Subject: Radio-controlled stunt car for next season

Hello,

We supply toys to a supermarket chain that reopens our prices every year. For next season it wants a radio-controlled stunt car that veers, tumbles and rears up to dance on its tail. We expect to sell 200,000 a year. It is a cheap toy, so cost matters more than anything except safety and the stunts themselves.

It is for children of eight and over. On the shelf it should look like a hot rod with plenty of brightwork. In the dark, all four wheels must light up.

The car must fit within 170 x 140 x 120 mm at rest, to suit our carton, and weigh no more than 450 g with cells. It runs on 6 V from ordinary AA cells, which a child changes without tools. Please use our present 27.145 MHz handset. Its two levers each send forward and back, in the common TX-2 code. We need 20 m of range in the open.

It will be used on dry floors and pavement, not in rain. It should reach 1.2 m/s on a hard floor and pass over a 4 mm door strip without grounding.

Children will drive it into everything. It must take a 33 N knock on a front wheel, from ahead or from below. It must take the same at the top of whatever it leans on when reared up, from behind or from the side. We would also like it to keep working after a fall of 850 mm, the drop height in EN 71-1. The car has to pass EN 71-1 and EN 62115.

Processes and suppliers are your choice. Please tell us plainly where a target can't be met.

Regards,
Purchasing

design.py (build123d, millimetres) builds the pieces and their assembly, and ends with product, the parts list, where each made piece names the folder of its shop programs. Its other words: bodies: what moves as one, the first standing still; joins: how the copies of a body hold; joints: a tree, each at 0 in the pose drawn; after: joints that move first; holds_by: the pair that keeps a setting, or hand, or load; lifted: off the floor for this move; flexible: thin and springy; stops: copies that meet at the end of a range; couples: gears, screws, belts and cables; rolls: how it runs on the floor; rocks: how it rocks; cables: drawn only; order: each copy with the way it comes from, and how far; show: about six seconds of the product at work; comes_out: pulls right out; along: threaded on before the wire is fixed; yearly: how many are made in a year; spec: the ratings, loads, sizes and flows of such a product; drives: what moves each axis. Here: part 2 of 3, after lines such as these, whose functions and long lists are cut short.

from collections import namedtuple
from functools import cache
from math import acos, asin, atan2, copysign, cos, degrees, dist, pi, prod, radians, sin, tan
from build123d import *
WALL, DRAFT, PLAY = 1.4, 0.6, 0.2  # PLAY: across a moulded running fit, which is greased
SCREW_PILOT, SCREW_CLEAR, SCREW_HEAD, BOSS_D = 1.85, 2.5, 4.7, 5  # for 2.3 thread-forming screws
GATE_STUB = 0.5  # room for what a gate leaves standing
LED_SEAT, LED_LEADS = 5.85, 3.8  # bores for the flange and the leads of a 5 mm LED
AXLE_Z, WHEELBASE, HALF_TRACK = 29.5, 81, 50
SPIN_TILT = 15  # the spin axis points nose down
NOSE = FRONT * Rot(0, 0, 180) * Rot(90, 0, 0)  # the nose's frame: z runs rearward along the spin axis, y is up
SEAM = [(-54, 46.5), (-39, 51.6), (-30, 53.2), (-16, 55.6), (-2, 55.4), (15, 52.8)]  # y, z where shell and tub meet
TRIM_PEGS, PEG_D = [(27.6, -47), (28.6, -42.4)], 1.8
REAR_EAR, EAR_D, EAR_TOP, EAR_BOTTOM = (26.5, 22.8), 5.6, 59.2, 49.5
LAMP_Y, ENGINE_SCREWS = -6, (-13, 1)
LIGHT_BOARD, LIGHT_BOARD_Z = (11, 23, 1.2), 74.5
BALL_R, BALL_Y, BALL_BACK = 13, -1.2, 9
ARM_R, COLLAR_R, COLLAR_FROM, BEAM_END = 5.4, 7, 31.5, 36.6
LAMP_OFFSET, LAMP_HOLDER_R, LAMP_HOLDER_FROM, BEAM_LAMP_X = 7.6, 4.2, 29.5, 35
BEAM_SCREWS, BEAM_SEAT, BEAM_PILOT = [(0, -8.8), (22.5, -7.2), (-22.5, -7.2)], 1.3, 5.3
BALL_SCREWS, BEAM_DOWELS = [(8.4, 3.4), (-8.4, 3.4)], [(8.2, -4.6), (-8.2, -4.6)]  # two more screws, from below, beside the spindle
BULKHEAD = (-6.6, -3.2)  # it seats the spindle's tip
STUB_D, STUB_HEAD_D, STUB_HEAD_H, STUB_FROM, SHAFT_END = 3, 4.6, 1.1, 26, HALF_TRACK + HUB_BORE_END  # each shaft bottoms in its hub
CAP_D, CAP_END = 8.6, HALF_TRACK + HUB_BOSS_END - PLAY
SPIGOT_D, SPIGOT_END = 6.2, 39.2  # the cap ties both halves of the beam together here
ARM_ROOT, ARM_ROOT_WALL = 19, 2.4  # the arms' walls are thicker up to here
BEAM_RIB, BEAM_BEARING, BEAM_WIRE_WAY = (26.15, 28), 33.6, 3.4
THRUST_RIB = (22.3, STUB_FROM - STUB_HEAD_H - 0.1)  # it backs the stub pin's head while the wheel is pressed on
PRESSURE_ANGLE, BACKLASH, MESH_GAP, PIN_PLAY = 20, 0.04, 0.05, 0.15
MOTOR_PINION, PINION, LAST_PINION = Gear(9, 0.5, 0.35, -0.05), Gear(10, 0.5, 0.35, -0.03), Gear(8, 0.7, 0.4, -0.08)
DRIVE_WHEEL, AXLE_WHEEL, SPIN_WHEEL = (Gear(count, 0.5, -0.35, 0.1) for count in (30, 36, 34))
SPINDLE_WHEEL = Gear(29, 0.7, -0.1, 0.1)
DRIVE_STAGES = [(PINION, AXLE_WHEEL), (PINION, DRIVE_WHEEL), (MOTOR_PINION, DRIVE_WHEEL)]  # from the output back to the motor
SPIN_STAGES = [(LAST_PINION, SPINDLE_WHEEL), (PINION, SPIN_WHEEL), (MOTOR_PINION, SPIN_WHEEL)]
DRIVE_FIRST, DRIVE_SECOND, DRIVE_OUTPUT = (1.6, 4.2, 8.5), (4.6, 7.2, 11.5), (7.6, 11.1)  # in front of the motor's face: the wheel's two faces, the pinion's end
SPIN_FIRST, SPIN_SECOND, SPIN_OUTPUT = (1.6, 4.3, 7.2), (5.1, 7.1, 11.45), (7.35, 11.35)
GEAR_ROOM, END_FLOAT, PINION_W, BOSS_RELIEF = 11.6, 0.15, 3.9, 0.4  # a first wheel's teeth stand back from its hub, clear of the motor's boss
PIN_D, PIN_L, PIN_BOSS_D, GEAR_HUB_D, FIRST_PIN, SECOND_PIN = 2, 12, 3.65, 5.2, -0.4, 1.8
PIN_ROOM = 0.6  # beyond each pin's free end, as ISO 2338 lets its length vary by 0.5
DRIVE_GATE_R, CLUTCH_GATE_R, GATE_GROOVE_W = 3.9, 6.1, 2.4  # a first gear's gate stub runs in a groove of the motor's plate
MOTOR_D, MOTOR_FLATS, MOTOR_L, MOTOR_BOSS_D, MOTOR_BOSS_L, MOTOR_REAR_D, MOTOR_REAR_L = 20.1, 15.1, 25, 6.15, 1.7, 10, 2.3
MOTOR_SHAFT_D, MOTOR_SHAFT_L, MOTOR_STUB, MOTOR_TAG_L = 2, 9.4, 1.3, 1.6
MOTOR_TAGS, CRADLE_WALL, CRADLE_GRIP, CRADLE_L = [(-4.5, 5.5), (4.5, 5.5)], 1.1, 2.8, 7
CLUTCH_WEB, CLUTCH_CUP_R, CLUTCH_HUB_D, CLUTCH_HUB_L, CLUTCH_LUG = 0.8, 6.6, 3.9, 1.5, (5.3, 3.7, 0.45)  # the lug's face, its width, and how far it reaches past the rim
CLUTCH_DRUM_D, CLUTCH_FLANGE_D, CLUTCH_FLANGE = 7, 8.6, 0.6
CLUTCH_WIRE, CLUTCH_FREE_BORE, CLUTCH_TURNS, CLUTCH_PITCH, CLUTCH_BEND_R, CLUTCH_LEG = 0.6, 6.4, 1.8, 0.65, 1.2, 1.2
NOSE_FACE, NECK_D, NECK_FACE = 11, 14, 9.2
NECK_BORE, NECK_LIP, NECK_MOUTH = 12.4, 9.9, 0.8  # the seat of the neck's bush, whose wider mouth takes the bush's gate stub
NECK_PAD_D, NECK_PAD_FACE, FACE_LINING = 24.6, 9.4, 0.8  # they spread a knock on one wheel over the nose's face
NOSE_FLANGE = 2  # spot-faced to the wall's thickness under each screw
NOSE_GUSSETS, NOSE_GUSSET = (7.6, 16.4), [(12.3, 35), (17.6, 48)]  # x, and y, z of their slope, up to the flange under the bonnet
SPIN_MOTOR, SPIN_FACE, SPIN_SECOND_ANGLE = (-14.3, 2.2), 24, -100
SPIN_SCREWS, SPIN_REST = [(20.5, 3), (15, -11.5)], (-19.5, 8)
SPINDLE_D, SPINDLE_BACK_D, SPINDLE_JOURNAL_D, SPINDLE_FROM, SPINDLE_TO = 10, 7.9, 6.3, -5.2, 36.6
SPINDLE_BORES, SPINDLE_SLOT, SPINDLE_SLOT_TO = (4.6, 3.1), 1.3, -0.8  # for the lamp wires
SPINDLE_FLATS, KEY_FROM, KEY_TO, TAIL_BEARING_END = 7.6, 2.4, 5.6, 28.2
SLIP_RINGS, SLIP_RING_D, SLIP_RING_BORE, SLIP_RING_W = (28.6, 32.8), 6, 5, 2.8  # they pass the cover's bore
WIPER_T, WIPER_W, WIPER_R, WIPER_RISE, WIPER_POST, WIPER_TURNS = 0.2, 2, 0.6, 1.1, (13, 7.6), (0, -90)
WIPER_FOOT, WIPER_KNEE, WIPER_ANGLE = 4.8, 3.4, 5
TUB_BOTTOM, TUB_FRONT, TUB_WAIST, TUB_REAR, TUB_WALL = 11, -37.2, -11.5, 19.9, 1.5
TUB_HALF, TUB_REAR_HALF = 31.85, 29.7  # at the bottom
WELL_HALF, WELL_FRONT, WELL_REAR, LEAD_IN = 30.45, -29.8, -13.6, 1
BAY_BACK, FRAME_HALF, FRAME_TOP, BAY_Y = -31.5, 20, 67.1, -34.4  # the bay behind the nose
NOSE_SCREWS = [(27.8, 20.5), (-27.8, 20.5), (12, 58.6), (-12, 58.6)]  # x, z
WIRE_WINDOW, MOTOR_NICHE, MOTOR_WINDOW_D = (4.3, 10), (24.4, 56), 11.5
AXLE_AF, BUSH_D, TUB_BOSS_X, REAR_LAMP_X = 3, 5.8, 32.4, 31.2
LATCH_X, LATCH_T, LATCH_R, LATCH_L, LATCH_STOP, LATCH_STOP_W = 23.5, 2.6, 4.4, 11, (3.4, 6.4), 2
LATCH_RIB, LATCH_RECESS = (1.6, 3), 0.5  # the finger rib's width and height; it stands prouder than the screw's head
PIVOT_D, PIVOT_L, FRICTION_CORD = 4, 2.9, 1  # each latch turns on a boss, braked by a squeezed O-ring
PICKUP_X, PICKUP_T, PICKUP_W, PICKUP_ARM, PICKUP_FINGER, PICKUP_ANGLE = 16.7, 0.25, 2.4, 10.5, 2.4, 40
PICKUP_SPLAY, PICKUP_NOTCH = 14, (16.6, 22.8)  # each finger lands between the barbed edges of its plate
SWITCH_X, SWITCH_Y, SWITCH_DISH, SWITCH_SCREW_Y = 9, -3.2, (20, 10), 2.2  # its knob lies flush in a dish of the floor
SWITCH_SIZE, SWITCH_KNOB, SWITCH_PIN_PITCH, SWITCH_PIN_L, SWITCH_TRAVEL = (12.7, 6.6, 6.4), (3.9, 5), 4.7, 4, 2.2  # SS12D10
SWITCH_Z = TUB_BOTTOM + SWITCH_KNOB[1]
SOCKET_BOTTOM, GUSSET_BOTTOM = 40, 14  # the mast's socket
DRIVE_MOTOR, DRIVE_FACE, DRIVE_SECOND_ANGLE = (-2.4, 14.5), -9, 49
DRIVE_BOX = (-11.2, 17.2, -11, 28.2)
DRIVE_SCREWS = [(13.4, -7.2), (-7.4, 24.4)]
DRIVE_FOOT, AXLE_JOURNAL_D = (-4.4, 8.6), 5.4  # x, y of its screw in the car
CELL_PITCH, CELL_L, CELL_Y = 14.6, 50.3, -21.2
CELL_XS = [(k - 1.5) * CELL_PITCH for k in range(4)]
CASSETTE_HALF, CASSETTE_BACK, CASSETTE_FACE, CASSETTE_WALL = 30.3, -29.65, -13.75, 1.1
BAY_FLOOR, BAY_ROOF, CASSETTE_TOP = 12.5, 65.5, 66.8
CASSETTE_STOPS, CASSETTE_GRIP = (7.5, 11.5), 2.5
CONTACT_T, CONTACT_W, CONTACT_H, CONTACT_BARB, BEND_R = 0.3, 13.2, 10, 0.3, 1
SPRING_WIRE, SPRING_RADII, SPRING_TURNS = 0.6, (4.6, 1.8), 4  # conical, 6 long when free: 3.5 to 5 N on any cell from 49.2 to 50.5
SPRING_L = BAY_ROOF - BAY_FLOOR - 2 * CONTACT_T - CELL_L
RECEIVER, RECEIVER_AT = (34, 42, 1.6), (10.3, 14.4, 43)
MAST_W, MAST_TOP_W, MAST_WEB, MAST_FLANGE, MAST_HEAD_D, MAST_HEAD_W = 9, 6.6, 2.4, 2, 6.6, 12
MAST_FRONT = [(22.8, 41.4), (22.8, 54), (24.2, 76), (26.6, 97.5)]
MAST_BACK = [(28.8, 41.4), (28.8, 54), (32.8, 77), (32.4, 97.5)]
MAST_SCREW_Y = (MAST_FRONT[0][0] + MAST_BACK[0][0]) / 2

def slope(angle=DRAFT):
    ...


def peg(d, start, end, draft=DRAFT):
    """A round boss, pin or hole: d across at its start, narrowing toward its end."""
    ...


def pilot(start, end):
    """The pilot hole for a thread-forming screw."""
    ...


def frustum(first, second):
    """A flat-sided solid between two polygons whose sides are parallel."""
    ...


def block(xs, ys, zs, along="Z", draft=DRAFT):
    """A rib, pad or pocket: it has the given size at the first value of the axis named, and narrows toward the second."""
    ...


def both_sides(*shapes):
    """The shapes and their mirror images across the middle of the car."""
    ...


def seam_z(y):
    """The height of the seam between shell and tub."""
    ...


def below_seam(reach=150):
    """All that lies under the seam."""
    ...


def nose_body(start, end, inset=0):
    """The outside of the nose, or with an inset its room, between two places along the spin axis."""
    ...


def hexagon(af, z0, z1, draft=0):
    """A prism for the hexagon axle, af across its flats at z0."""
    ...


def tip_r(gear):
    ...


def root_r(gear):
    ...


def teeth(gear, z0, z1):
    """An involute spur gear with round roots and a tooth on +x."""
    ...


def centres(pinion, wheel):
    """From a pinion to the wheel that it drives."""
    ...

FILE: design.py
def gear_train(motor, angle, stages, side):
    """Place and phase of the second gear, the first gear and the motor pinion, from an output gear at the origin."""
    toward = lambda p, r, a: (p[0] + r * cos(radians(a)), p[1] + r * sin(radians(a)))
    heading = lambda p, q: degrees(atan2(q[1] - p[1], q[0] - p[0]))
    last, middle, top = (centres(*stage) for stage in stages)
    second = toward((0, 0), last, angle)
    span = dist(second, motor)
    first = toward(second, middle, heading(second, motor) + side * degrees(acos((middle**2 + span**2 - top**2) / (2 * middle * span))))
    train, driven, phase = [], (0, 0), 0
    for place, (pinion, wheel) in zip((second, first, motor), stages):
        line = heading(driven, place)
        driven, phase = place, line + 180 - (180 + (phase - line) * wheel.teeth) / pinion.teeth
        train.append((place, phase % 360))
    return train


DRIVE_TRAIN = gear_train(DRIVE_MOTOR, DRIVE_SECOND_ANGLE, DRIVE_STAGES, -1)
SPIN_TRAIN = gear_train(SPIN_MOTOR, SPIN_SECOND_ANGLE, SPIN_STAGES, 1)


def compound_gear(wheel, pinion, depths, relief=0):
    _, width, length = (depth - depths[0] for depth in depths)
    with BuildPart() as gear:
        add(teeth(wheel, -width, -relief))
        add(teeth(pinion, -length, -width))
        add(peg(GEAR_HUB_D, (0, 0, -width), (0, 0, 0), 0))
        with BuildSketch():
            Circle(root_r(wheel) - WALL)
            Circle(GEAR_HUB_D / 2, mode=Mode.SUBTRACT)
        extrude(amount=WALL - width, mode=Mode.SUBTRACT)  # cored web
        add(peg(PIN_D + PIN_PLAY, (0, 0, 0), (0, 0, -length), 0), mode=Mode.SUBTRACT)
    return gear.part


def make_drive_gear():
    return compound_gear(DRIVE_WHEEL, PINION, DRIVE_FIRST, BOSS_RELIEF)


def make_spin_gear():
    return compound_gear(SPIN_WHEEL, LAST_PINION, SPIN_SECOND)


CLUTCH_W, CLUTCH_L = (depth - SPIN_FIRST[0] for depth in SPIN_FIRST[1:])
CLUTCH_COIL_R = (CLUTCH_DRUM_D + CLUTCH_WIRE) / 2 - 0.02  # it beds into the drum


def make_clutch_wheel():
    """A toothed cup; either way round, the lug inside its rim pushes one leg of the spring."""
    face, width, reach = CLUTCH_LUG
    with BuildPart() as wheel:
        add(teeth(SPIN_WHEEL, -CLUTCH_W, -BOSS_RELIEF))
        add(peg(2 * root_r(SPIN_WHEEL) - 0.5, (0, 0, -BOSS_RELIEF), (0, 0, 0), 10))
        add(peg(2 * CLUTCH_CUP_R, (0, 0, -CLUTCH_WEB), (0, 0, -CLUTCH_W), 0), mode=Mode.SUBTRACT)
        add(block((face, CLUTCH_CUP_R + 0.3), (-width / 2, width / 2), (-CLUTCH_WEB, -CLUTCH_W - reach), draft=0))
        add(peg(CLUTCH_HUB_D, (0, 0, -CLUTCH_WEB), (0, 0, -CLUTCH_WEB - CLUTCH_HUB_L)))
        add(peg(PIN_D + PIN_PLAY, (0, 0, 0), (0, 0, -CLUTCH_W), 0), mode=Mode.SUBTRACT)
    return wheel.part


def make_clutch_pinion():
    """A pinion with the spring's drum, and a flange that keeps the spring on it."""
    drum, flange, room = CLUTCH_DRUM_D / 2, CLUTCH_FLANGE_D / 2, (CLUTCH_HUB_D + 2 * PLAY) / 2
    top, floor, back = -CLUTCH_WEB, -CLUTCH_WEB - CLUTCH_HUB_L - 0.1, -CLUTCH_W - CLUTCH_FLANGE
    with BuildPart() as pinion:
        with BuildSketch(Plane.XZ):
            Polygon((0, back), (flange, back), (flange, -CLUTCH_W), (drum, -CLUTCH_W), (drum, top - 0.3), (drum - 0.25, top), (room, top), (room, floor), (0, floor), align=None)
        revolve(axis=Axis.Z)
        add(teeth(PINION, -CLUTCH_L, back))
        add(peg(PIN_D + PIN_PLAY, (0, 0, 0), (0, 0, -CLUTCH_L), 0), mode=Mode.SUBTRACT)
    return pinion.part


def clutch_run():
    """The middle of the spring's wire: a leg next to the flange, the coil, and a leg next to the web; the lug lies between the legs."""
    rise = CLUTCH_TURNS * CLUTCH_PITCH
    coil = Edge.make_helix(CLUTCH_PITCH, rise, CLUTCH_COIL_R, (0, 0, -(CLUTCH_WEB + CLUTCH_W + rise) / 2)).rotate(Axis.Z, 180 * (-CLUTCH_TURNS % 1))
    with BuildLine() as run:
        add(coil)
        for end, onward in ((coil @ 0, -(coil % 0)), (coil @ 1, coil % 1)):
            out = Vector(end.X, end.Y).normalized()
            root = end + (onward + out) * CLUTCH_BEND_R
            TangentArc(end, root, tangent=onward)
            Line(root, root + out * CLUTCH_LEG)
    return run.wire()


def make_clutch_spring():
    """As it sits on its drum, wound open."""
    run = clutch_run()
    with BuildPart() as spring:
        with BuildSketch(Plane(run @ 0, z_dir=run % 0)):
            Circle(CLUTCH_WIRE / 2)
        sweep(path=run)
    return spring.part


def make_motor_pinion():
    with BuildPart() as pinion:
        add(teeth(MOTOR_PINION, -PINION_W, 0))
        add(peg(MOTOR_SHAFT_D - 0.09, (0, 0, 0), (0, 0, -PINION_W), 0), mode=Mode.SUBTRACT)
        add(peg(MOTOR_SHAFT_D + 0.2, (0, 0, 0), (0, 0, -0.3), 35), mode=Mode.SUBTRACT)
    return pinion.part


def make_axle_gear():
    """Its hub runs in the drive case and its cover, and the hexagon axle passes through it; z = 0 is the motor's face."""
    back, front = (-depth for depth in DRIVE_OUTPUT)
    end = -GEAR_ROOM - WALL - 0.6
    with BuildPart() as gear:
        add(teeth(AXLE_WHEEL, front, back))
        with BuildSketch(Plane.XY.offset(back)):
            Circle(root_r(AXLE_WHEEL) - WALL)
            Circle((AXLE_JOURNAL_D + 0.9) / 2, mode=Mode.SUBTRACT)
        extrude(amount=-1.7, mode=Mode.SUBTRACT)  # cored web
        add(peg(AXLE_JOURNAL_D + 0.9, (0, 0, back), (0, 0, -DRIVE_FIRST[0])))
        add(peg(AXLE_JOURNAL_D + 2, (0, 0, front), (0, 0, 0.2 - GEAR_ROOM)))
        add(peg(AXLE_JOURNAL_D, (0, 0, end), (0, 0, 0.8), 0))
        add(hexagon(AXLE_AF + 0.1, end, back), mode=Mode.SUBTRACT)
        add(peg(3.8, (0, 0, 0.8), (0, 0, back)), mode=Mode.SUBTRACT)
    return gear.part


SPINDLE_GEAR_BACK, SPINDLE_GEAR_FRONT = (SPIN_FACE - depth for depth in SPIN_OUTPUT)


def spindle_d(z):
    """Ahead of its gear the spindle has draft."""
    return SPINDLE_D - 2 * (SPINDLE_GEAR_FRONT - z) * slope()


def spindle_flats():
    return both_sides(block((SPINDLE_FLATS / 2, SPINDLE_D), (-SPINDLE_D, SPINDLE_D), (KEY_FROM, KEY_TO), draft=0))


def make_spindle():
    """The beam's hollow shaft with its gear, in the nose's frame; the lamp wires run through it."""
    front, back, shoulder, slot = SPINDLE_GEAR_FRONT, SPINDLE_GEAR_BACK, SPIN_FACE - WALL - PLAY, (-SPINDLE_SLOT / 2, SPINDLE_SLOT / 2)
    tip, r, rear, journal, tail = (d / 2 for d in (spindle_d(SPINDLE_FROM), SPINDLE_D, SPINDLE_BACK_D, SPINDLE_JOURNAL_D, SLIP_RING_BORE - 0.06))
    with BuildPart() as spindle:
        with BuildSketch(Plane.XZ):
            shaft = [(0, SPINDLE_FROM), (tip - 0.3, SPINDLE_FROM), (tip, SPINDLE_FROM + 0.3), (r, front), (rear, back), (rear - 0.06, shoulder)]
            seats = [(tail + step, z + along) for z, step in zip(SLIP_RINGS, (0.01, -0.01)) for along in (0, SLIP_RING_W - 0.2)]
            Polygon(*shaft, (journal, shoulder), (journal - 0.06, SLIP_RINGS[0] - 0.2), *seats, (tail - 0.2, SPINDLE_TO), (0, SPINDLE_TO), align=None)
        revolve(axis=Axis.Z)
        add(teeth(SPINDLE_WHEEL, front, back))
        with BuildSketch(Plane.XY.offset(back)):
            Circle(root_r(SPINDLE_WHEEL) - 1.8)
            Circle(rear + 0.4, mode=Mode.SUBTRACT)
        extrude(amount=-1.7, mode=Mode.SUBTRACT)  # cored web
        add(spindle_flats(), mode=Mode.SUBTRACT)
        for d, end, inner in zip(SPINDLE_BORES, (SPINDLE_FROM, SPINDLE_TO), (SPINDLE_SLOT_TO, SLIP_RINGS[0])):
            add(peg(d, (0, 0, end), (0, 0, back)), mode=Mode.SUBTRACT)
            add(block((-SPINDLE_D, SPINDLE_D), slot, (end, inner)), mode=Mode.SUBTRACT)  # lets the wires out to the arms and to the rings
    return spindle.part


def make_slip_ring():
    with BuildPart() as ring:
        with BuildSketch():
            Circle(SLIP_RING_D / 2)
            Circle(SLIP_RING_BORE / 2, mode=Mode.SUBTRACT)
        extrude(amount=SLIP_RING_W)
    return ring.part


def can(grow, z0, z1, draft=0):
    """The outline of a 130 motor, flats on y, grown and drawn out from z0 to z1."""
    with BuildPart() as body:
        with BuildSketch(Plane.XY.offset(z0)):
            Circle(MOTOR_D / 2 + grow)
            Rectangle(2 * MOTOR_D, MOTOR_FLATS + 2 * grow, mode=Mode.INTERSECT)
        extrude(amount=z1 - z0, taper=draft)
    return body.part


def make_motor():
    with BuildPart() as motor:
        add(can(0, 0, MOTOR_L))
        add([peg(MOTOR_BOSS_D, (0, 0, 0), (0, 0, -MOTOR_BOSS_L), 0), peg(MOTOR_REAR_D, (0, 0, MOTOR_L), (0, 0, MOTOR_L + MOTOR_REAR_L), 0)])
        add([block((x - 0.8, x + 0.8), (y - 0.2, y + 0.2), (MOTOR_L, MOTOR_L + MOTOR_TAG_L), draft=0) for x, y in MOTOR_TAGS])
        add(peg(MOTOR_SHAFT_D + 0.06, (0, 0, -MOTOR_BOSS_L), (0, 0, MOTOR_L + MOTOR_REAR_L), 0), mode=Mode.SUBTRACT)
        add(peg(12.2, (0, 0, 3), (0, 0, MOTOR_L - 6), 0), mode=Mode.SUBTRACT)
    return motor.part


def make_motor_rotor():
    with BuildPart() as rotor:
        add(peg(MOTOR_SHAFT_D, (0, 0, -MOTOR_SHAFT_L), (0, 0, MOTOR_L + MOTOR_REAR_L + MOTOR_STUB), 0))
        add(peg(11.6, (0, 0, 3.1), (0, 0, MOTOR_L - 6.1), 0))
    return rotor.part


def make_gear_pin():
    with BuildPart() as pin:
        Cylinder(PIN_D / 2, PIN_L, align=(Align.CENTER, Align.CENTER, Align.MIN))
        chamfer(pin.edges().filter_by(GeomType.CIRCLE), 0.2)
    return pin.part


def motor_side(train, face, turn, second_gear, gate_r):
    """What a gear case's motor plate carries, and what is cut from it: the motor's cradle, the seats of both pins and the gate stub's groove."""
    (second, _), (first, _), (motor, _) = train
    place = Pos(*motor, face) * Rot(0, 0, turn)
    solids = [place * can(CRADLE_WALL + 0.05, 0, CRADLE_L, DRAFT), peg(PIN_BOSS_D + 0.4, (*first, face), (*first, face - FIRST_PIN + PIN_ROOM + 1)), peg(PIN_BOSS_D + 0.05, (*second, face - WALL), (*second, face - second_gear[0] + END_FLOAT), 0.5)]
    holes = [place * can(-0.045, 0, CRADLE_GRIP), place * can(0.01, CRADLE_GRIP, CRADLE_L + 1, -DRAFT), peg(MOTOR_BOSS_D + 0.1, (*motor, face), (*motor, face - WALL), 0)]
    holes += [peg(MOTOR_BOSS_D + 0.7, (*motor, face), (*motor, face - 0.4), 45)]  # lead-in for the pinion and the boss
    holes += [peg(PIN_D + 0.03, (*p, face - GEAR_ROOM + 2), (*p, face - depth + PIN_ROOM), 0) for p, depth in ((first, FIRST_PIN), (second, SECOND_PIN))]
    mouth, floor = (*first, face - WALL), (*first, face - WALL + GATE_STUB)
    holes += [peg(2 * gate_r + GATE_GROOVE_W, mouth, floor, 0) - peg(2 * gate_r - GATE_GROOVE_W, mouth, floor, 0)]
    return solids, holes


def far_side(train, face, first_gear):
    """The same for the wall opposite the motor, into which the pins are pressed; each is captive between two blind holes."""
    (second, _), (first, _), _ = train
    wall = face - GEAR_ROOM
    solids = [peg(PIN_BOSS_D + 0.6, (*first, wall), (*first, face - first_gear[-1] - END_FLOAT)), peg(PIN_BOSS_D + 0.6, (*second, wall), (*second, face - SECOND_PIN - PIN_L - 1))]
    holes = [peg(PIN_D - 0.03, (*p, face - first_gear[-1]), (*p, face - depth - PIN_L), 0) for p, depth in ((first, FIRST_PIN), (second, SECOND_PIN))]
    return solids, holes


# ======== Rear gear case, in the rear drive's frame
def drive_box(inset, z0, z1, draft=DRAFT):
    x0, x1, y0, y1 = DRIVE_BOX
    with BuildPart() as box:
        with BuildSketch(Plane.XY.offset(z0)):
            with Locations(((x0 + x1) / 2, (y0 + y1) / 2)):
                RectangleRounded(x1 - x0 - 2 * inset, y1 - y0 - 2 * inset, 3.8 - inset)
        extrude(amount=z1 - z0, taper=draft)
    return box.part


def make_drive_case():
    rim, plate = DRIVE_FACE - GEAR_ROOM, DRIVE_FACE - WALL
    solids, holes = motor_side(DRIVE_TRAIN, DRIVE_FACE, 90, DRIVE_SECOND, DRIVE_GATE_R)
    (foot_z, foot_x), bottom = DRIVE_FOOT, DRIVE_BOX[2] + 0.2
    with BuildPart() as case:
        add(drive_box(0, rim, DRIVE_FACE))
        add(drive_box(1.2, rim, plate), mode=Mode.SUBTRACT)
        add(solids)
        add(peg(AXLE_JOURNAL_D + 2.6, (0, 0, DRIVE_FACE), (0, 0, DRIVE_FACE + 0.8)))
        add([peg(BOSS_D + 0.6, (*p, plate), (*p, rim)) for p in DRIVE_SCREWS])
        add(block((foot_x - BOSS_D / 2, foot_x + BOSS_D / 2), (bottom, bottom + WALL), (DRIVE_FACE, foot_z + 3)))  # the foot, slotted for its screw
        add(block((foot_x - SCREW_CLEAR / 2 - 0.05, foot_x + SCREW_CLEAR / 2 + 0.05), (bottom - 1, bottom + 3), (foot_z + 3, foot_z - SCREW_CLEAR / 2)), mode=Mode.SUBTRACT)
        add(holes, mode=Mode.SUBTRACT)
        add(peg(AXLE_JOURNAL_D + PLAY, (0, 0, plate), (0, 0, DRIVE_FACE + 0.8), 0), mode=Mode.SUBTRACT)
        add([pilot((*p, rim), (*p, plate)) for p in DRIVE_SCREWS], mode=Mode.SUBTRACT)
    return case.part


def make_drive_cover():
    rim = DRIVE_FACE - GEAR_ROOM
    solids, holes = far_side(DRIVE_TRAIN, DRIVE_FACE, DRIVE_FIRST)
    x0, x1, y0, y1 = DRIVE_BOX
    with BuildPart() as cover:
        add(drive_box(0, rim, rim - WALL))
        add(solids)
        add(peg(AXLE_JOURNAL_D + 2.6, (0, 0, rim - WALL), (0, 0, rim - WALL - 0.6)))
        for xs, ys in (((x0 + 1.3, x0 + 2.5), (9, 17)), ((2, 10), (y1 - 2.5, y1 - 1.3)), ((x1 - 2.5, x1 - 1.3), (-3, 0)), ((6.5, 9.5), (y0 + 1.3, y0 + 2.5))):
            add(block(xs, ys, (rim, rim + 1.2)))  # lips that locate it in the case
        add(holes, mode=Mode.SUBTRACT)
        add(peg(AXLE_JOURNAL_D + PLAY, (0, 0, rim), (0, 0, rim - 3), 0), mode=Mode.SUBTRACT)
        add([peg(SCREW_CLEAR, (*p, rim), (*p, rim - WALL), 0) for p in DRIVE_SCREWS], mode=Mode.SUBTRACT)
    return cover.part


# ======== Nose, which is the spin drive's gear case, in its own frame
TUB_FACE = Plane(NOSE.inverse() * Location(Plane.XZ.offset(-TUB_FRONT)))  # its normal points forward
NECK_END = SPINDLE_GEAR_FRONT - END_FLOAT


def in_nose(x, y, z):
    return (NOSE.inverse() * Pos(x, y, z)).position


def make_nose():
    wall, seat = NOSE_FACE + WALL, SPIN_FACE - WALL
    solids, holes = far_side(SPIN_TRAIN, SPIN_FACE, SPIN_FIRST)
    shoulder, ear = seam_z(TUB_FRONT - WALL) - 0.1, NOSE_SCREWS[-1][1] + 4.4
    side = [(TUB_HALF, TUB_BOTTOM + 0.7), (TUB_HALF + 0.4, shoulder), (20, shoulder), (15.5, ear)]
    outline = [in_nose(x, TUB_FRONT, z) for x, z in side + [(-x, z) for x, z in side[::-1]]]
    with BuildPart() as nose:
        add(nose_body(NOSE_FACE, NOSE_FACE + 42))
        (low, toe), (high, heel) = NOSE_GUSSET
        slant = Plane((0, low, toe), z_dir=(0, toe - heel, high - low))
        add(both_sides(*[block((x - 0.8, x + 0.8), (low, high), (heel + 3, toe)).split(slant, Keep.TOP) for x in NOSE_GUSSETS]))
        split(bisect_by=TUB_FACE)
        add(Solid.extrude(Face(Wire.make_polygon(outline)), (0, 0, -NOSE_FLANGE / cos(radians(SPIN_TILT)))))
        add(nose_body(wall, NOSE_FACE + 43, WALL), mode=Mode.SUBTRACT)
        add(nose_body(wall, wall + FACE_LINING, WALL - 0.2))
        for place, gear in (((0, 0), SPINDLE_WHEEL), (SPIN_TRAIN[0][0], LAST_PINION)):  # room for the last two gears
            add(peg(2 * tip_r(gear) + 1, (*place, wall + FACE_LINING), (*place, wall)), mode=Mode.SUBTRACT)
        add(Pos(0, 0, NECK_PAD_FACE) * Solid.make_cone(NECK_D / 2 + 1.5, NECK_PAD_D / 2, NOSE_FACE - NECK_PAD_FACE))
        add([peg(NECK_D, (0, 0, NOSE_FACE), (0, 0, NECK_FACE), 3), peg(NECK_BORE + 3, (0, 0, wall), (0, 0, NECK_END))])
        add(solids)
        add([peg(BOSS_D, (*p, wall), (*p, seat)) for p in SPIN_SCREWS])
        add(peg(2.6, (*SPIN_REST, wall), (*SPIN_REST, seat)))
        add(holes, mode=Mode.SUBTRACT)
        add([pilot((*p, seat), (*p, wall + 1)) for p in SPIN_SCREWS], mode=Mode.SUBTRACT)
        add([peg(NECK_BORE, (0, 0, NECK_LIP), (0, 0, NECK_END), 0), peg(SPINDLE_D + 0.8, (0, 0, NECK_FACE), (0, 0, NECK_LIP), 0)], mode=Mode.SUBTRACT)
        add(peg(NECK_BORE + 2 * GATE_STUB, (0, 0, NECK_END), (0, 0, NECK_END - NECK_MOUTH), 0), mode=Mode.SUBTRACT)
        for x, z in NOSE_SCREWS:
            middle = in_nose(x, TUB_FRONT - WALL / 2, z)
            add(peg(SCREW_CLEAR + 0.35, middle + (0, 0, 1.3), middle - (0, 0, 1.3), 0), mode=Mode.SUBTRACT)
            spot = Plane(in_nose(x, TUB_FRONT - WALL, z), z_dir=TUB_FACE.z_dir) * Face(Wire.make_circle(SCREW_HEAD / 2 + 0.2))
            add(Solid.extrude(spot, (0, 0, -1)), mode=Mode.SUBTRACT)
    return nose.part


def make_neck_bush():
    """The spindle's front bearing, captive between the neck's lip and the spindle's gear."""
    bore, r = (SPINDLE_D + PLAY) / 2, (NECK_BORE + 0.09) / 2
    with BuildPart() as bush:
        with BuildSketch(Plane.XZ):
            Polygon((bore, NECK_LIP), (r - 0.2, NECK_LIP), (r, NECK_LIP + 0.3), (r, NECK_END), (bore, NECK_END), align=None)
        revolve(axis=Axis.Z)
    return bush.part


def wiper_posts():
    """For each wiper, its post's place and top, and its turn about the spindle."""
    return [(tuple(Vector(WIPER_POST).rotate(Axis.Z, turn))[:2], ring + SLIP_RING_W / 2 - WIPER_W / 2 - WIPER_RISE, turn) for ring, turn in zip(SLIP_RINGS, WIPER_TURNS)]


def make_spin_cover():
    seat = SPIN_FACE - WALL
    solids, holes = motor_side(SPIN_TRAIN, SPIN_FACE, 0, SPIN_SECOND, CLUTCH_GATE_R)
    with BuildPart() as cover:
        add(nose_body(seat, SPIN_FACE, WALL + 0.1))
        split(bisect_by=Plane.XZ.offset(-cover.part.bounding_box().min.Y - GATE_STUB), keep=Keep.BOTTOM)  # the gated edge stands back from the nose's wall
        add(solids)
        add(block((-6, 0), (-4.6, 4.6), (SPIN_FACE + CRADLE_L, TAIL_BEARING_END)), mode=Mode.SUBTRACT)  # room for the slip rings
        add(peg(SPINDLE_JOURNAL_D + 2.6, (0, 0, SPIN_FACE), (0, 0, TAIL_BEARING_END)))
        for place, top, turn in wiper_posts():
            add(peg(BOSS_D, (*place, SPIN_FACE), (*place, top)))
            edge, across = -WIPER_FOOT / 2 - 0.05, (-2.5, -0.7)
            add(Pos(*place) * Rot(0, 0, turn) * block((edge - 1.3, -0.5), (across[0] - 0.2, across[1] + 0.2), (SPIN_FACE, top)))
            add(Pos(*place) * Rot(0, 0, turn) * block((edge - 1.1, edge), across, (top, top + 0.8)))  # clocks the wiper
            add(pilot((*place, top), (*place, seat if top < SPIN_FACE + 6 else SPIN_FACE)), mode=Mode.SUBTRACT)
        add(holes, mode=Mode.SUBTRACT)
        add(peg(SPINDLE_JOURNAL_D + PLAY, (0, 0, seat), (0, 0, TAIL_BEARING_END)), mode=Mode.SUBTRACT)
        add([peg(SCREW_CLEAR, (*p, seat), (*p, SPIN_FACE), 0) for p in SPIN_SCREWS], mode=Mode.SUBTRACT)
    return cover.part


# ======== Front beam, in its own frame
def ball_back(y):
    """What is cut off the back of the ball, behind a face that is slightly domed."""
    return Pos(0, y, 0) * Rot(-90, 0, 0) * Solid.revolve(Face(Wire.make_polygon([(0, 0, 0), (12, 0, -0.15), (12, 0, 6), (0, 0, 6)])), 360, Axis.Z)


def beam_room():
    with BuildPart() as room:
        with Locations((0, BALL_Y, 0)):
            Sphere(BALL_R - WALL, rotation=(90, 0, 0))
        add(ball_back(BALL_BACK - WALL), mode=Mode.SUBTRACT)
        with BuildSketch():
            side = [(BEAM_BEARING, 0), (BEAM_BEARING - 0.1, ARM_R - WALL), (ARM_ROOT + 3, ARM_R - WALL), (ARM_ROOT, ARM_R - ARM_ROOT_WALL)]
            Polygon(*side, *[(-x, y) for x, y in side[::-1]], align=None)
        revolve(axis=Axis.X)
        add([block((-BALL_R, BALL_R), (KEY_FROM - 0.05, KEY_TO + 0.05), (z, 0)) for z in (BALL_R, -BALL_R)], mode=Mode.SUBTRACT)  # the key rib
        add([block((-BALL_R, BALL_R), BULKHEAD, (z, 0)) for z in (BALL_R, -BALL_R)], mode=Mode.SUBTRACT)
        add(both_sides(*[block(rib, (-ARM_R, ARM_R), (z, 0)) for rib in (THRUST_RIB, BEAM_RIB) for z in (ARM_R, -ARM_R)]), mode=Mode.SUBTRACT)  # either side of each pin's head
        add([peg(4.2, (*p, z), (*p, 0)) for p in BEAM_DOWELS for z in (-BALL_R, BALL_R)], mode=Mode.SUBTRACT)
    return room.part


def beam_bores():
    """For the spindle and both stub pins; each half of the beam has half of them."""
    tip, floor = spindle_d(BULKHEAD[1]) / 2 + 0.02, SPINDLE_FROM - GATE_STUB
    socket = Solid.revolve(Face(Wire.make_polygon([(0, floor - 0.06), (tip, floor), (tip, BULKHEAD[1] + 0.2), (0, BULKHEAD[1] + 0.2)])), 360, Axis.Y)
    return [socket, peg(spindle_d(BALL_BACK) + 0.04, (0, BALL_BACK - WALL - 0.5, 0), (0, BALL_R, 0), 0), *both_sides(peg(STUB_D + PLAY, (STUB_FROM, 0, 0), (SPIGOT_END + 1, 0, 0), 0))]


def lamp_holder():
    """A round barrel on the left collar."""
    barrel = peg(2 * LAMP_HOLDER_R, (LAMP_HOLDER_FROM, 0, LAMP_OFFSET), (BEAM_END, 0, LAMP_OFFSET), 0)
    return barrel.intersect(block((LAMP_HOLDER_FROM, BEAM_END - 0.05), (-9, 9), (0, BALL_R))).solids()[0]


def beam_half(up):
    """What both halves share; up is 1 or -1."""
    with BuildPart() as half:
        with Locations((0, BALL_Y, 0)):
            Sphere(BALL_R, rotation=(90, 0, 0))
        add(ball_back(BALL_BACK), mode=Mode.SUBTRACT)
        with BuildSketch():
            side = [(COLLAR_FROM, ARM_R), (COLLAR_FROM + 0.1, COLLAR_R - 0.3), (COLLAR_FROM + 0.4, COLLAR_R), (BEAM_END - 0.4, COLLAR_R), (BEAM_END - 0.1, COLLAR_R - 0.3)]
            side += [(BEAM_END, SPIGOT_D / 2), (SPIGOT_END - 0.4, SPIGOT_D / 2), (SPIGOT_END - 0.05, SPIGOT_D / 2 - 0.25), (SPIGOT_END, 0)]
            Polygon(*side[::-1], *[(-x, y) for x, y in side], align=None)
        revolve(axis=Axis.X)
        split(bisect_by=Plane.XY, keep=Keep.TOP if up > 0 else Keep.BOTTOM)
        if up > 0:
            add(both_sides(lamp_holder()))
        add(beam_room(), mode=Mode.SUBTRACT)
        add(beam_bores(), mode=Mode.SUBTRACT)
        add(block((-SPINDLE_FLATS / 2 - 0.05, SPINDLE_FLATS / 2 + 0.05), (KEY_FROM - 1, KEY_TO + 0.5), (0, up * (SPINDLE_D / 2 + 0.2))), mode=Mode.SUBTRACT)
        add(both_sides(*[peg(1.3, (THRUST_RIB[0] - 0.2, y, 0), (BEAM_RIB[1] + 0.2, y, 0), 0) for y in (-BEAM_WIRE_WAY, BEAM_WIRE_WAY)]), mode=Mode.SUBTRACT)
    return half.part


def lamp_seat(x, z):
    """The bores for an LED whose flange stands at x and which shines toward +x."""
    return [peg(LED_SEAT, (x, 0, z), (x + 3, 0, z), 0), peg(LED_LEADS, (x + 0.5, 0, z), (x - 3.2, 0, z), 0)]


def lamp_pocket():
    """The room in the beam's left lamp holder, where the LED's leads are soldered."""
    return block((LAMP_HOLDER_FROM + 1.2, BEAM_BEARING), (-2.1, 2.1), (0, LAMP_OFFSET + 2.1))


def ball_boss(d, place, up):
    """A screw's boss, from the ball's wall to the joint face."""
    ball = Pos(0, BALL_Y, 0) * Rot(90, 0, 0) * Solid.make_sphere(BALL_R - 0.5)
    return peg(d, (*place, up * BALL_R), (*place, 0)).intersect(ball).solids()[0]


def screw_seats(places, up):
    """The counterbores and holes of the screws that enter from one half's side."""
    return [hole for p in places for hole in (peg(SCREW_HEAD + 0.2, (*p, up * BALL_R), (*p, up * BEAM_SEAT)), peg(SCREW_CLEAR, (*p, 0), (*p, up * BEAM_SEAT), 0))]


def make_upper_beam():
    front, *arms = BEAM_SCREWS
    with BuildPart() as beam:
        add(beam_half(1))
        add([ball_boss(SCREW_HEAD + 2.1, front, 1), *[ball_boss(BOSS_D + 0.2, p, 1) for p in BALL_SCREWS]])
        add([peg(SCREW_HEAD + 1.9, (*p, 0), (*p, BEAM_SEAT + 1.9)) for p in arms])
        add(screw_seats(BEAM_SCREWS, 1), mode=Mode.SUBTRACT)
        add([pilot((*p, 0), (*p, BEAM_PILOT)) for p in BALL_SCREWS], mode=Mode.SUBTRACT)
        add([peg(PEG_D + PLAY, (*p, 0), (*p, 3), 0) for p in BEAM_DOWELS], mode=Mode.SUBTRACT)
        add(both_sides(lamp_pocket(), *lamp_seat(BEAM_LAMP_X, LAMP_OFFSET)), mode=Mode.SUBTRACT)
    return beam.part


def make_lower_beam():
    front, *arms = BEAM_SCREWS
    with BuildPart() as beam:
        add(beam_half(-1))
        add([ball_boss(BOSS_D + 0.2, front, -1), *[ball_boss(SCREW_HEAD + 2.1, p, -1) for p in BALL_SCREWS]])
        add([peg(SCREW_HEAD + 1.8, (*p, -BEAM_SEAT), (*p, -7.4)) for p in BALL_SCREWS])  # rims round their counterbores
        add([peg(BOSS_D, (*p, 0), (*p, -6.4), 2) for p in arms])
        add(screw_seats(BALL_SCREWS, -1), mode=Mode.SUBTRACT)
        add([pilot((*p, 0), (*p, -BEAM_PILOT)) for p in BEAM_SCREWS], mode=Mode.SUBTRACT)
        add([peg(PEG_D, (*p, 0), (*p, 2.5), 2) for p in BEAM_DOWELS])
    return beam.part


def make_beam_cap():
    """It is pushed over a spigot of the beam, and the wheel's hub keeps it there; z is the car's x."""
    r, bore, hole, mouth, floor = CAP_D / 2, SPIGOT_D / 2 - 0.04, STUB_D / 2 + PLAY, BEAM_END + 0.1, SPIGOT_END + GATE_STUB - 0.1
    with BuildPart() as cap:
        with BuildSketch(Plane.XZ):
            Polygon((bore + 0.25, mouth), (r, mouth), (r - 0.05, CAP_END - 0.4), (r - 0.4, CAP_END), (hole, CAP_END), (hole, floor), (bore, floor), (bore, mouth + 0.3), align=None)
        revolve(axis=Axis.Z)
    return cap.part

# ======== Tub
def front_bay():
    """The recess behind the nose, less the bosses and blocks that stand in it; a slide forms it."""
    floor, shoulder, roof = TUB_BOTTOM + WALL, seam_z(TUB_FRONT) - WALL, FRAME_TOP - WALL
    depth = (TUB_FRONT, BAY_BACK)
    with BuildPart() as bay:
        add(block((WALL - TUB_HALF, TUB_HALF - WALL), depth, (floor, shoulder), "Y"))
        add(block((WALL - FRAME_HALF, FRAME_HALF - WALL), depth, (floor + 5, roof), "Y"))
        add(block((WALL - MOTOR_NICHE[0], MOTOR_NICHE[0] - WALL), depth, (floor + 6, MOTOR_NICHE[1] - WALL), "Y"))
        add(block((-2.7, 2.7), depth, (TUB_BOTTOM - 1, floor + 1), "Y"))  # lets a driver reach the shell's front screw
        x, _, z = (NOSE * Pos(*SPIN_MOTOR, SPIN_FACE + MOTOR_L + MOTOR_REAR_L)).position
        add(peg(MOTOR_WINDOW_D, (x, BAY_BACK, z), (x, WELL_FRONT, z)).cut(well()))  # for the spin motor's rear boss
        standing = [peg(BOSS_D + 0.6, (x, BAY_BACK, z), (x, TUB_FRONT, z)) for x, z in NOSE_SCREWS]
        standing += both_sides(block((LATCH_X - 2.3, LATCH_X + 2.3), depth[::-1], (TUB_BOTTOM, TUB_BOTTOM + 6.2), "Y"), block((PICKUP_X - 2.1, FRAME_HALF), depth[::-1], (FRAME_TOP - 6.4, FRAME_TOP), "Y"))
        standing += both_sides(block((2.7, WIRE_WINDOW[0]), depth[::-1], (FRAME_TOP - 4.6, FRAME_TOP), "Y"))  # ribs beside the shell's front screw
        add(standing, mode=Mode.SUBTRACT)
    return bay.part


def nose_pilots():
    return [pilot((x, TUB_FRONT, z), (x, BAY_BACK + 0.4, z)) for x, z in NOSE_SCREWS]


def side_holes():
    """The bores for the left axle bush and rear LED."""
    return [peg(BUSH_D + PLAY, (TUB_REAR_HALF - 2, 0, AXLE_Z), (TUB_BOSS_X, 0, AXLE_Z), 0), *lamp_seat(REAR_LAMP_X, AXLE_Z + LAMP_OFFSET)]


def flared(xs, ys, z0, z1):
    """A block that has the given size at z0 and widens upward."""
    more = (z1 - z0) * slope()
    return block((xs[0] - more, xs[1] + more), (ys[0] - more, ys[1] + more), (z1, z0))


def well():
    """The room for the cassette."""
    return flared((-WELL_HALF, WELL_HALF), (WELL_FRONT, WELL_REAR), TUB_BOTTOM, 70)


def well_mouth():
    """The lead-in of the well: a full chamfer on its long sides, and half of one on the thin end walls."""
    ring = lambda grow, z: [(x * (WELL_HALF + grow / 2), y, z) for x, y in ((-1, WELL_FRONT - grow), (1, WELL_FRONT - grow), (1, WELL_REAR + grow), (-1, WELL_REAR + grow))]
    return frustum(ring(LEAD_IN, TUB_BOTTOM), ring(-LEAD_IN, TUB_BOTTOM + 3 * LEAD_IN))


def round_switch(half_x, half_y, z0, z1):
    """A block about the switch's middle that narrows from z0 to z1."""
    return block((SWITCH_X - half_x, SWITCH_X + half_x), (SWITCH_Y - half_y, SWITCH_Y + half_y), (z0, z1))


def switch_seat():
    """What the floor carries for the switch, and what is cut from it: the dish below, the pocket above and the knob's slot."""
    (long, wide, high), (dish_x, dish_y), knob = SWITCH_SIZE, SWITCH_DISH, SWITCH_KNOB[0] / 2 + PLAY
    floor, top, screw = TUB_BOTTOM + TUB_WALL, SWITCH_Z + high, (SWITCH_X, SWITCH_SCREW_Y)
    solids = [round_switch(dish_x / 2 + WALL, dish_y / 2 + WALL, floor, SWITCH_Z), round_switch(long / 2 + WALL, wide / 2 + WALL, SWITCH_Z, top - 1), peg(BOSS_D + 0.2, (*screw, floor), (*screw, top))]
    holes = [round_switch(dish_x / 2, dish_y / 2, TUB_BOTTOM, SWITCH_Z - WALL), round_switch(long / 2 + 0.12, wide / 2 + 0.12, top, SWITCH_Z), round_switch(knob + SWITCH_TRAVEL / 2, knob, SWITCH_Z - WALL, SWITCH_Z)]
    return solids, [*holes, pilot((*screw, top), (*screw, SWITCH_Z))]


def pickup_place(side):
    """The top of a pick-up's foot, with x along its arm."""
    return Pos(side * PICKUP_X, BAY_Y, FRAME_TOP + PICKUP_T) * Rot(0, 0, 90 - side * PICKUP_SPLAY)


def rear_room(grow=0):
    half = TUB_REAR_HALF - TUB_WALL + grow
    return flared((-half, half), (TUB_WAIST - grow, TUB_REAR - TUB_WALL + grow), TUB_BOTTOM + TUB_WALL - grow, 70)


def mast_bracket(top):
    """The mast's socket, with two gussets down the rear wall and a shelf out to both ears."""
    half, back, (x, y) = (MAST_W + PLAY) / 2 + WALL, MAST_BACK[0][0] + PLAY / 2 + WALL, REAR_EAR
    slant = Plane((0, TUB_REAR, GUSSET_BOTTOM), z_dir=(0, GUSSET_BOTTOM - SOCKET_BOTTOM, back - 0.4 - TUB_REAR))
    gusset = flared((half - 1.5, half - 0.3), (TUB_REAR - 0.5, back), GUSSET_BOTTOM, SOCKET_BOTTOM).split(slant, Keep.TOP)
    plan = [(x, TUB_REAR), (x, y + 1), (half - 1, back - 0.2)]
    shelf = Solid.extrude(Face(Wire.make_polygon([(u, v, SEAM[-1][1] - WALL) for u, v in plan + [(-u, v) for u, v in plan[::-1]]])), (0, 0, 2 * WALL))
    return [flared((-half, half), (TUB_REAR - 0.5, back), SOCKET_BOTTOM, top), *both_sides(gusset), shelf]


@cache
def make_tub():
    floor, top = TUB_BOTTOM + TUB_WALL, 70
    (front, foot), (back, _) = MAST_FRONT[0], MAST_BACK[0]
    with BuildPart() as tub:
        add(flared((-TUB_HALF, TUB_HALF), (TUB_FRONT - 1, TUB_WAIST - 0.8), TUB_BOTTOM, top))
        add(flared((-TUB_REAR_HALF, TUB_REAR_HALF), (WELL_REAR, TUB_REAR), TUB_BOTTOM, top))
        x, y = REAR_EAR
        add(both_sides(peg(EAR_D + 0.2, (x, y, top), (x, y, EAR_BOTTOM)), flared((x - 1.5, x + 1.5), (TUB_REAR - 0.5, y), EAR_BOTTOM, top)))
        add(mast_bracket(top))
        add(below_seam(), mode=Mode.INTERSECT)
        add(block((-FRAME_HALF - 0.2, FRAME_HALF + 0.2), (TUB_FRONT - 1, WELL_FRONT + 1), (50, FRAME_TOP)))
        add(block((-MOTOR_NICHE[0], MOTOR_NICHE[0]), (TUB_FRONT - 1, WELL_FRONT + 1), (50, MOTOR_NICHE[1])))
        split(bisect_by=Plane.XZ.offset(-TUB_FRONT), keep=Keep.BOTTOM)
        add([well(), well_mouth()], mode=Mode.SUBTRACT)
        add(rear_room(), mode=Mode.SUBTRACT)
        add(flared((-(MAST_W + PLAY) / 2, (MAST_W + PLAY) / 2), (front - PLAY / 2, back + PLAY / 2), foot, top), mode=Mode.SUBTRACT)
        add(front_bay(), mode=Mode.SUBTRACT)
        add(both_sides(*[peg(d, (TUB_REAR_HALF - 0.5, 0, z), (TUB_BOSS_X, 0, z), 2) for d, z in ((BUSH_D + 3.2, AXLE_Z), (LED_SEAT + 2.6, AXLE_Z + LAMP_OFFSET))]))
        add([block([x - r for r in LATCH_STOP], (BAY_Y - LATCH_STOP_W / 2, BAY_Y + LATCH_STOP_W / 2), (TUB_BOTTOM, TUB_BOTTOM - LATCH_T), draft=0) for x in (LATCH_X, -LATCH_X)])
        add(both_sides(*[pickup_place(1) * block((2.4, 3.6), [side * (PICKUP_W / 2 + u) for u in (0.03, 1.2)], (-PICKUP_T - 0.5, 0.6)) for side in (1, -1)]))  # clock the pick-ups
        add(both_sides(peg(PIVOT_D, (LATCH_X, BAY_Y, TUB_BOTTOM), (LATCH_X, BAY_Y, TUB_BOTTOM - PIVOT_L))))
        drive_bottom = AXLE_Z + DRIVE_BOX[2] + 0.25
        add(peg(BOSS_D + 0.2, (*DRIVE_FOOT, floor), (*DRIVE_FOOT, drive_bottom)))
        add(block((DRIVE_FACE - 9, DRIVE_FACE - 7.8), (-7, 13), (floor, drive_bottom - 0.25)))  # a rest under the gear case
        add(block((DRIVE_FACE + MOTOR_L - 0.15, DRIVE_FACE + MOTOR_L + 2.05), (2.7, 6.9), (floor, AXLE_Z + DRIVE_MOTOR[1] - 2)))  # keeps the motor in its cradle
        add(block((DRIVE_FACE + MOTOR_L + 1, DRIVE_FACE + MOTOR_L + 6), (4, 5.6), (floor, AXLE_Z + 4)))  # its buttress
        solids, holes = switch_seat()
        add(solids)
        add(holes, mode=Mode.SUBTRACT)
        x, y, z = RECEIVER_AT
        (width, height, thick), slot_top = RECEIVER, 44
        for xs, y1 in (((x - width / 2 - 1.3, x - width / 2 + 1.3), TUB_REAR - 1), ((x + width / 2 - 1.3, TUB_REAR_HALF - 0.5), y + 1.6)):
            add(block(xs, (y - thick - 1.6, y1), (floor, slot_top)))  # guides for the receiver
        add(block((x - width / 2 - 0.6, x - width / 2 + 1.2), (DRIVE_FOOT[1], y - thick - 1), (floor, drive_bottom - 0.1)))  # ties the gear case's boss to them
        add(flared((x - (width + PLAY) / 2, x + (width + PLAY) / 2), (y - thick - PLAY / 2, y + PLAY / 2), z - height / 2, slot_top), mode=Mode.SUBTRACT)
        add(pilot((*DRIVE_FOOT, drive_bottom), (*DRIVE_FOOT, floor)), mode=Mode.SUBTRACT)
        add([*nose_pilots(), *both_sides(*side_holes())], mode=Mode.SUBTRACT)
        add(both_sides(peg(SCREW_CLEAR, (*REAR_EAR, EAR_BOTTOM), (*REAR_EAR, top), 0)), mode=Mode.SUBTRACT)
        add(both_sides(pilot((LATCH_X, BAY_Y, TUB_BOTTOM - PIVOT_L), (LATCH_X, BAY_Y, TUB_BOTTOM + 6.5)), pilot((PICKUP_X, BAY_Y, FRAME_TOP), (PICKUP_X, BAY_Y, FRAME_TOP - 6.7))), mode=Mode.SUBTRACT)
        add(peg(SCREW_CLEAR, (0, BAY_Y, FRAME_TOP), (0, BAY_Y, FRAME_TOP - 2), 0), mode=Mode.SUBTRACT)
        add(both_sides(block((WIRE_WINDOW[0] + 0.1, WIRE_WINDOW[1]), (TUB_FRONT - 1, BAY_BACK - 0.2), (FRAME_TOP, FRAME_TOP - 2))), mode=Mode.SUBTRACT)  # open, so that the nose comes off with its leads
        add(peg(SCREW_CLEAR, (0, MAST_SCREW_Y, SOCKET_BOTTOM), (0, MAST_SCREW_Y, foot), 0), mode=Mode.SUBTRACT)
    return tub.part


def make_latch():
    """A swivel latch with its arm along +y; a notch in its hub meets the tub's stop at both ends of a quarter turn."""
    with BuildPart() as latch:
        with BuildSketch():
            Circle(LATCH_R)
            SlotCenterPoint((0, LATCH_L / 2 - 1), (0, LATCH_L - 2), 4.4)
            with Locations((LATCH_STOP_W / 2, LATCH_STOP_W / 2)):
                Rectangle(2 * LATCH_R, 2 * LATCH_R, align=Align.MAX, mode=Mode.SUBTRACT)
            Circle(LATCH_STOP[0] - PLAY)
            Circle((PIVOT_D + PLAY) / 2, mode=Mode.SUBTRACT)
        extrude(amount=-LATCH_T)
        add(peg(PIVOT_D + 2 * FRICTION_CORD + 0.6, (0, 0, -LATCH_T), (0, 0, LATCH_RECESS - LATCH_T), 0), mode=Mode.SUBTRACT)  # for the O-ring
        width, height = LATCH_RIB
        add(block((-width / 2, width / 2), (LATCH_R - 0.6, LATCH_L - 0.4), (-LATCH_T, -LATCH_T - height), draft=3))
        fillet(latch.faces().sort_by(Axis.Z)[0].edges().filter_by(Axis.X), 1.5)
    return latch.part


# ======== Battery cassette and contacts
def contact_seats():
    """Three links and two ends: width, x, and whether it lies under the roof. The cells stand turn about."""
    links = [(CONTACT_W + CELL_PITCH, (CELL_XS[k] + CELL_XS[k + 1]) / 2, k == 1) for k in range(3)]
    return links + [(CONTACT_W, x, True) for x in (CELL_XS[0], CELL_XS[-1])]


def contact_place(x, roof):
    """A contact lies on the end wall, which has draft."""
    return Pos(x, CELL_Y, BAY_ROOF if roof else BAY_FLOOR) * Rot(DRAFT if roof else -DRAFT, 180 if roof else 0, 0)


def contact_slot(width):
    """A plate's barbs bite 0.05 into each side of it; its lips open toward the cassette's face."""
    half, bottom = width / 2 - 0.05, -CONTACT_H / 2
    ring = lambda y, high: [(-half, y, 0), (half, y, 0), (half, y, high), (-half, y, high)]
    return frustum(*[ring(y, CONTACT_T + 0.05 + 2 * (y - bottom) * slope()) for y in (bottom, 9)])


def cassette_notches():
    """For the pick-ups, open toward the cassette's face."""
    return both_sides(block(PICKUP_NOTCH, (CASSETTE_FACE, CELL_Y - 4), (BAY_ROOF - 0.5, CASSETTE_TOP + 1), "Y"))


def make_cassette():
    floor, depth = CASSETTE_BACK + CASSETTE_WALL, (CASSETTE_FACE, CASSETTE_BACK)
    inner, more = CASSETTE_HALF - CASSETTE_WALL + 0.05, (CASSETTE_FACE - CELL_Y) * slope()
    seat = [(LATCH_X + u, CASSETTE_BACK, TUB_BOTTOM + up) for u, up in ((-1.5, 0), (1.5, 0), (5, 0.4), (-5, 0.4))]
    ramp = Plane((0, CASSETTE_BACK + 2, TUB_BOTTOM), z_dir=(0, slope(20), 1))
    with BuildPart() as cassette:
        add(block((-CASSETTE_HALF, CASSETTE_HALF), depth, (TUB_BOTTOM, CASSETTE_TOP), "Y"))
        chamfer(cassette.faces().sort_by(Axis.Z)[-1].edges().sort_by(Axis.Y)[:3], LEAD_IN)
        add(block((-WALL / 2, WALL / 2), depth, (TUB_BOTTOM - CASSETTE_GRIP, TUB_BOTTOM + 0.5), "Y").split(ramp, Keep.TOP))  # a rib to pull it out by
        stops = ((WELL_FRONT - LEAD_IN - WALL, (TUB_BOTTOM - 1.6, TUB_BOTTOM + (CASSETTE_FACE - WELL_FRONT + LEAD_IN) * slope())), (CASSETTE_BACK, (TUB_BOTTOM - 0.5, TUB_BOTTOM + 0.5)))
        add(both_sides(*[block(CASSETTE_STOPS, (CASSETTE_FACE, end), zs, "Y") for end, zs in stops]))  # skids, which stop it in the well
        add(both_sides(Solid.extrude(Face(Wire.make_polygon(seat)), (0, 2.8, 0))))  # ramps for the latches
        add(block((-inner, inner), (CASSETTE_FACE, floor), (BAY_FLOOR - more, BAY_ROOF + more), "Y"), mode=Mode.SUBTRACT)
        add([block((x - 0.6, x + 0.6), (floor, floor + 3.6), (BAY_FLOOR + 5, BAY_ROOF - 5), "Y") for x in (-CELL_PITCH, 0, CELL_PITCH)])
        for width, x, roof in contact_seats():  # slotted ribs, lower than the shortest pip of a cell
            add([contact_place(x, roof) * block((side * (width / 2 - 0.8), side * (width / 2 + 1.1)), (floor - 0.3 - CELL_Y, CONTACT_H / 2), (-0.3, CONTACT_T + 0.85), "Y") for side in (-1, 1)])
        for width, x, roof in contact_seats():
            add(contact_place(x, roof) * contact_slot(width), mode=Mode.SUBTRACT)
        add(cassette_notches(), mode=Mode.SUBTRACT)
    return cassette.part


def bent_leaf(width, thick, angle, length, radius=BEND_R):
    """A bend and the leaf beyond it: it leaves the origin along +x, between z = 0 and the thickness, and turns up."""
    a = radians(angle)
    on = lambda r, t, run=0: (r * sin(t) + run * cos(t), radius + thick - r * cos(t) + run * sin(t))
    with BuildPart() as leaf:
        with BuildSketch(Plane.XZ):
            with BuildLine():
                for r in (radius, radius + thick):
                    ThreePointArc(on(r, 0), on(r, a / 2), on(r, a))
                Line(on(radius, 0), on(radius + thick, 0))
                Polyline(on(radius, a), on(radius, a, length), on(radius + thick, a, length), on(radius + thick, a))
            make_face()
        extrude(amount=width / 2, both=True)
    return leaf.part


def contact_outline(width):
    """A plate that is pushed into its slot toward -y, with two barbs on each edge."""
    tip, edge, half = width / 2, width / 2 - CONTACT_BARB, CONTACT_H / 2
    barbs = [corner for y in (-1, 3) for corner in ((edge, y - 1.5), (tip, y - 0.4), (tip, y), (edge, y))]
    side = [(edge - 0.5, -half), (edge, 0.5 - half), *barbs, (edge, half)]
    return side + [(-x, y) for x, y in side[::-1]]


def cell_contact(width):
    with BuildPart() as contact:
        with BuildSketch():
            Polygon(*contact_outline(width), align=None)
        extrude(amount=CONTACT_T)
    return contact.part


def make_link_contact():
    return cell_contact(CONTACT_W + CELL_PITCH)


def make_end_contact():
    return cell_contact(CONTACT_W)


def make_cell_spring():
    """A conical battery spring as fitted, with a flat turn at each end."""
    (wide, narrow), steps = SPRING_RADII, 12 * SPRING_TURNS
    rise = lambda turn: (SPRING_L - SPRING_WIRE) * min(max((turn - 0.75) / (SPRING_TURNS - 1.25), 0), 1)
    with BuildPart() as spring:
        with BuildLine():
            coil = Spline([Vector(wide + (narrow - wide) * k / steps, 0, SPRING_WIRE / 2 + rise(k / 12)).rotate(Axis.Z, 30 * k) for k in range(steps + 1)])
        with BuildSketch(Plane(coil @ 0, z_dir=coil % 0)):
            Circle(SPRING_WIRE / 2)
        sweep(path=coil, is_frenet=True)
    return spring.part


def pickup_flat(length):
    with BuildSketch() as flat:
        Circle(2.5)
        Rectangle(length, PICKUP_W, align=(Align.MIN, Align.CENTER))
        Circle(SCREW_CLEAR / 2, mode=Mode.SUBTRACT)
    return flat.sketch


def make_pickup():
    """A leaf that reaches over the cassette, drawn upside down: its finger turns up."""
    with BuildPart() as pickup:
        extrude(pickup_flat(PICKUP_ARM), PICKUP_T)
        add(Pos(PICKUP_ARM, 0, 0) * bent_leaf(PICKUP_W, PICKUP_T, PICKUP_ANGLE, PICKUP_FINGER))
    return pickup.part


WIPER_REACH = WIPER_POST[0] - WIPER_KNEE  # from the leaf's knee to its ring
WIPER_FOLD = WIPER_POST[1] - SLIP_RING_D / 2 - WIPER_R - WIPER_T - WIPER_REACH * slope(WIPER_ANGLE) + 0.1  # from the screw to the fold
WIPER_LEAF, WIPER_FLANGE = WIPER_REACH + 1.5, WIPER_RISE + WIPER_W - WIPER_R - WIPER_T


def make_wiper():
    """A screwed foot with a flange turned up, which runs on as a leaf to the slip ring."""
    with BuildPart() as wiper:
        with BuildSketch():
            Circle(WIPER_FOOT / 2)
            Rectangle(WIPER_FOOT, WIPER_FOLD, align=(Align.CENTER, Align.MAX))
            Circle(SCREW_CLEAR / 2, mode=Mode.SUBTRACT)
        extrude(amount=WIPER_T)
        add(Pos(0, -WIPER_FOLD, 0) * Rot(0, 0, -90) * bent_leaf(WIPER_FOOT, WIPER_T, 90, WIPER_FLANGE, WIPER_R))
        inside = -WIPER_FOLD - WIPER_R
        add(block((-WIPER_KNEE, 0), (inside - WIPER_T, inside), (WIPER_RISE, WIPER_RISE + WIPER_W), draft=0))
        add(Plane((-WIPER_KNEE, inside, WIPER_RISE + WIPER_W / 2), x_dir=(-1, 0, 0), z_dir=(0, -1, 0)) * bent_leaf(WIPER_W, WIPER_T, WIPER_ANGLE, WIPER_LEAF))
    return wiper.part


# ======== Boards, and bought parts modelled to their sizes
def make_receiver():
    with BuildPart() as board:
        with BuildSketch():
            RectangleRounded(*RECEIVER[:2], 1)
        extrude(amount=RECEIVER[2])
    return board.part


def make_light_board():
    with BuildPart() as board:
        with BuildSketch():
            RectangleRounded(*LIGHT_BOARD[:2], 1)
            with Locations([(0, y - LAMP_Y) for y in ENGINE_SCREWS]):
                Circle(1.35, mode=Mode.SUBTRACT)
        extrude(amount=LIGHT_BOARD[2])
    return board.part


def plug_body(kind, grow):
    """The part of a plug that enters its socket, with its key."""
    width, depth, height = kind.size
    return [block((-width / 2 + 0.55 - grow, width / 2 - 0.55 + grow), (-depth / 2 + 0.6 - grow, depth / 2 - 0.6 + grow), (1.5, height), draft=0), block((-0.6 - grow, 0.6 + grow), (-depth / 2, 0), (2.5, height), draft=0)]


def make_socket(kind):
    with BuildPart() as socket:
        Box(*kind.size, align=(Align.CENTER, Align.CENTER, Align.MIN))
        add(plug_body(kind, 0), mode=Mode.SUBTRACT)
    return socket.part


def make_plug(kind):
    width, depth, height = kind.size
    with BuildPart() as plug:
        add(plug_body(kind, 0.01))
        add(block((-width / 2, width / 2), (-depth / 2, depth / 2), (height, kind.top), draft=0))
    return plug.part


def make_switch():
    """The body of a slide switch, with the slot for its knob toward -z."""
    height, half, slide = SWITCH_SIZE[2], SWITCH_KNOB[0] / 2, SWITCH_TRAVEL / 2
    with BuildPart() as switch:
        Box(*SWITCH_SIZE, align=(Align.CENTER, Align.CENTER, Align.MIN))
        with Locations([(k * SWITCH_PIN_PITCH, 0, height) for k in (-1, 0, 1)]):
            Box(0.8, 1.2, SWITCH_PIN_L, align=(Align.CENTER, Align.CENTER, Align.MIN))
        add(block((-slide - half - 2, slide + half + 2), (-half - 0.65, half + 0.65), (0.4, 3), draft=0), mode=Mode.SUBTRACT)
        add(block((-slide - half - 0.1, slide + half + 0.1), (-half - 0.05, half + 0.05), (0, 0.4), draft=0), mode=Mode.SUBTRACT)
    return switch.part


def make_switch_knob():
    half, length = SWITCH_KNOB[0] / 2, SWITCH_KNOB[1]
    with BuildPart() as knob:
        add(block((-half - 2, half + 2), (-half - 0.6, half + 0.6), (0.45, 2.95), draft=0))
        add(block((-half, half), (-half, half), (-length, 0.45), draft=0))
    return knob.part


def revolved(outline):
    with BuildPart() as part:
        with BuildSketch(Plane.XZ):
            Polygon(*outline, align=None)
        revolve(axis=Axis.Z)
    return part.part
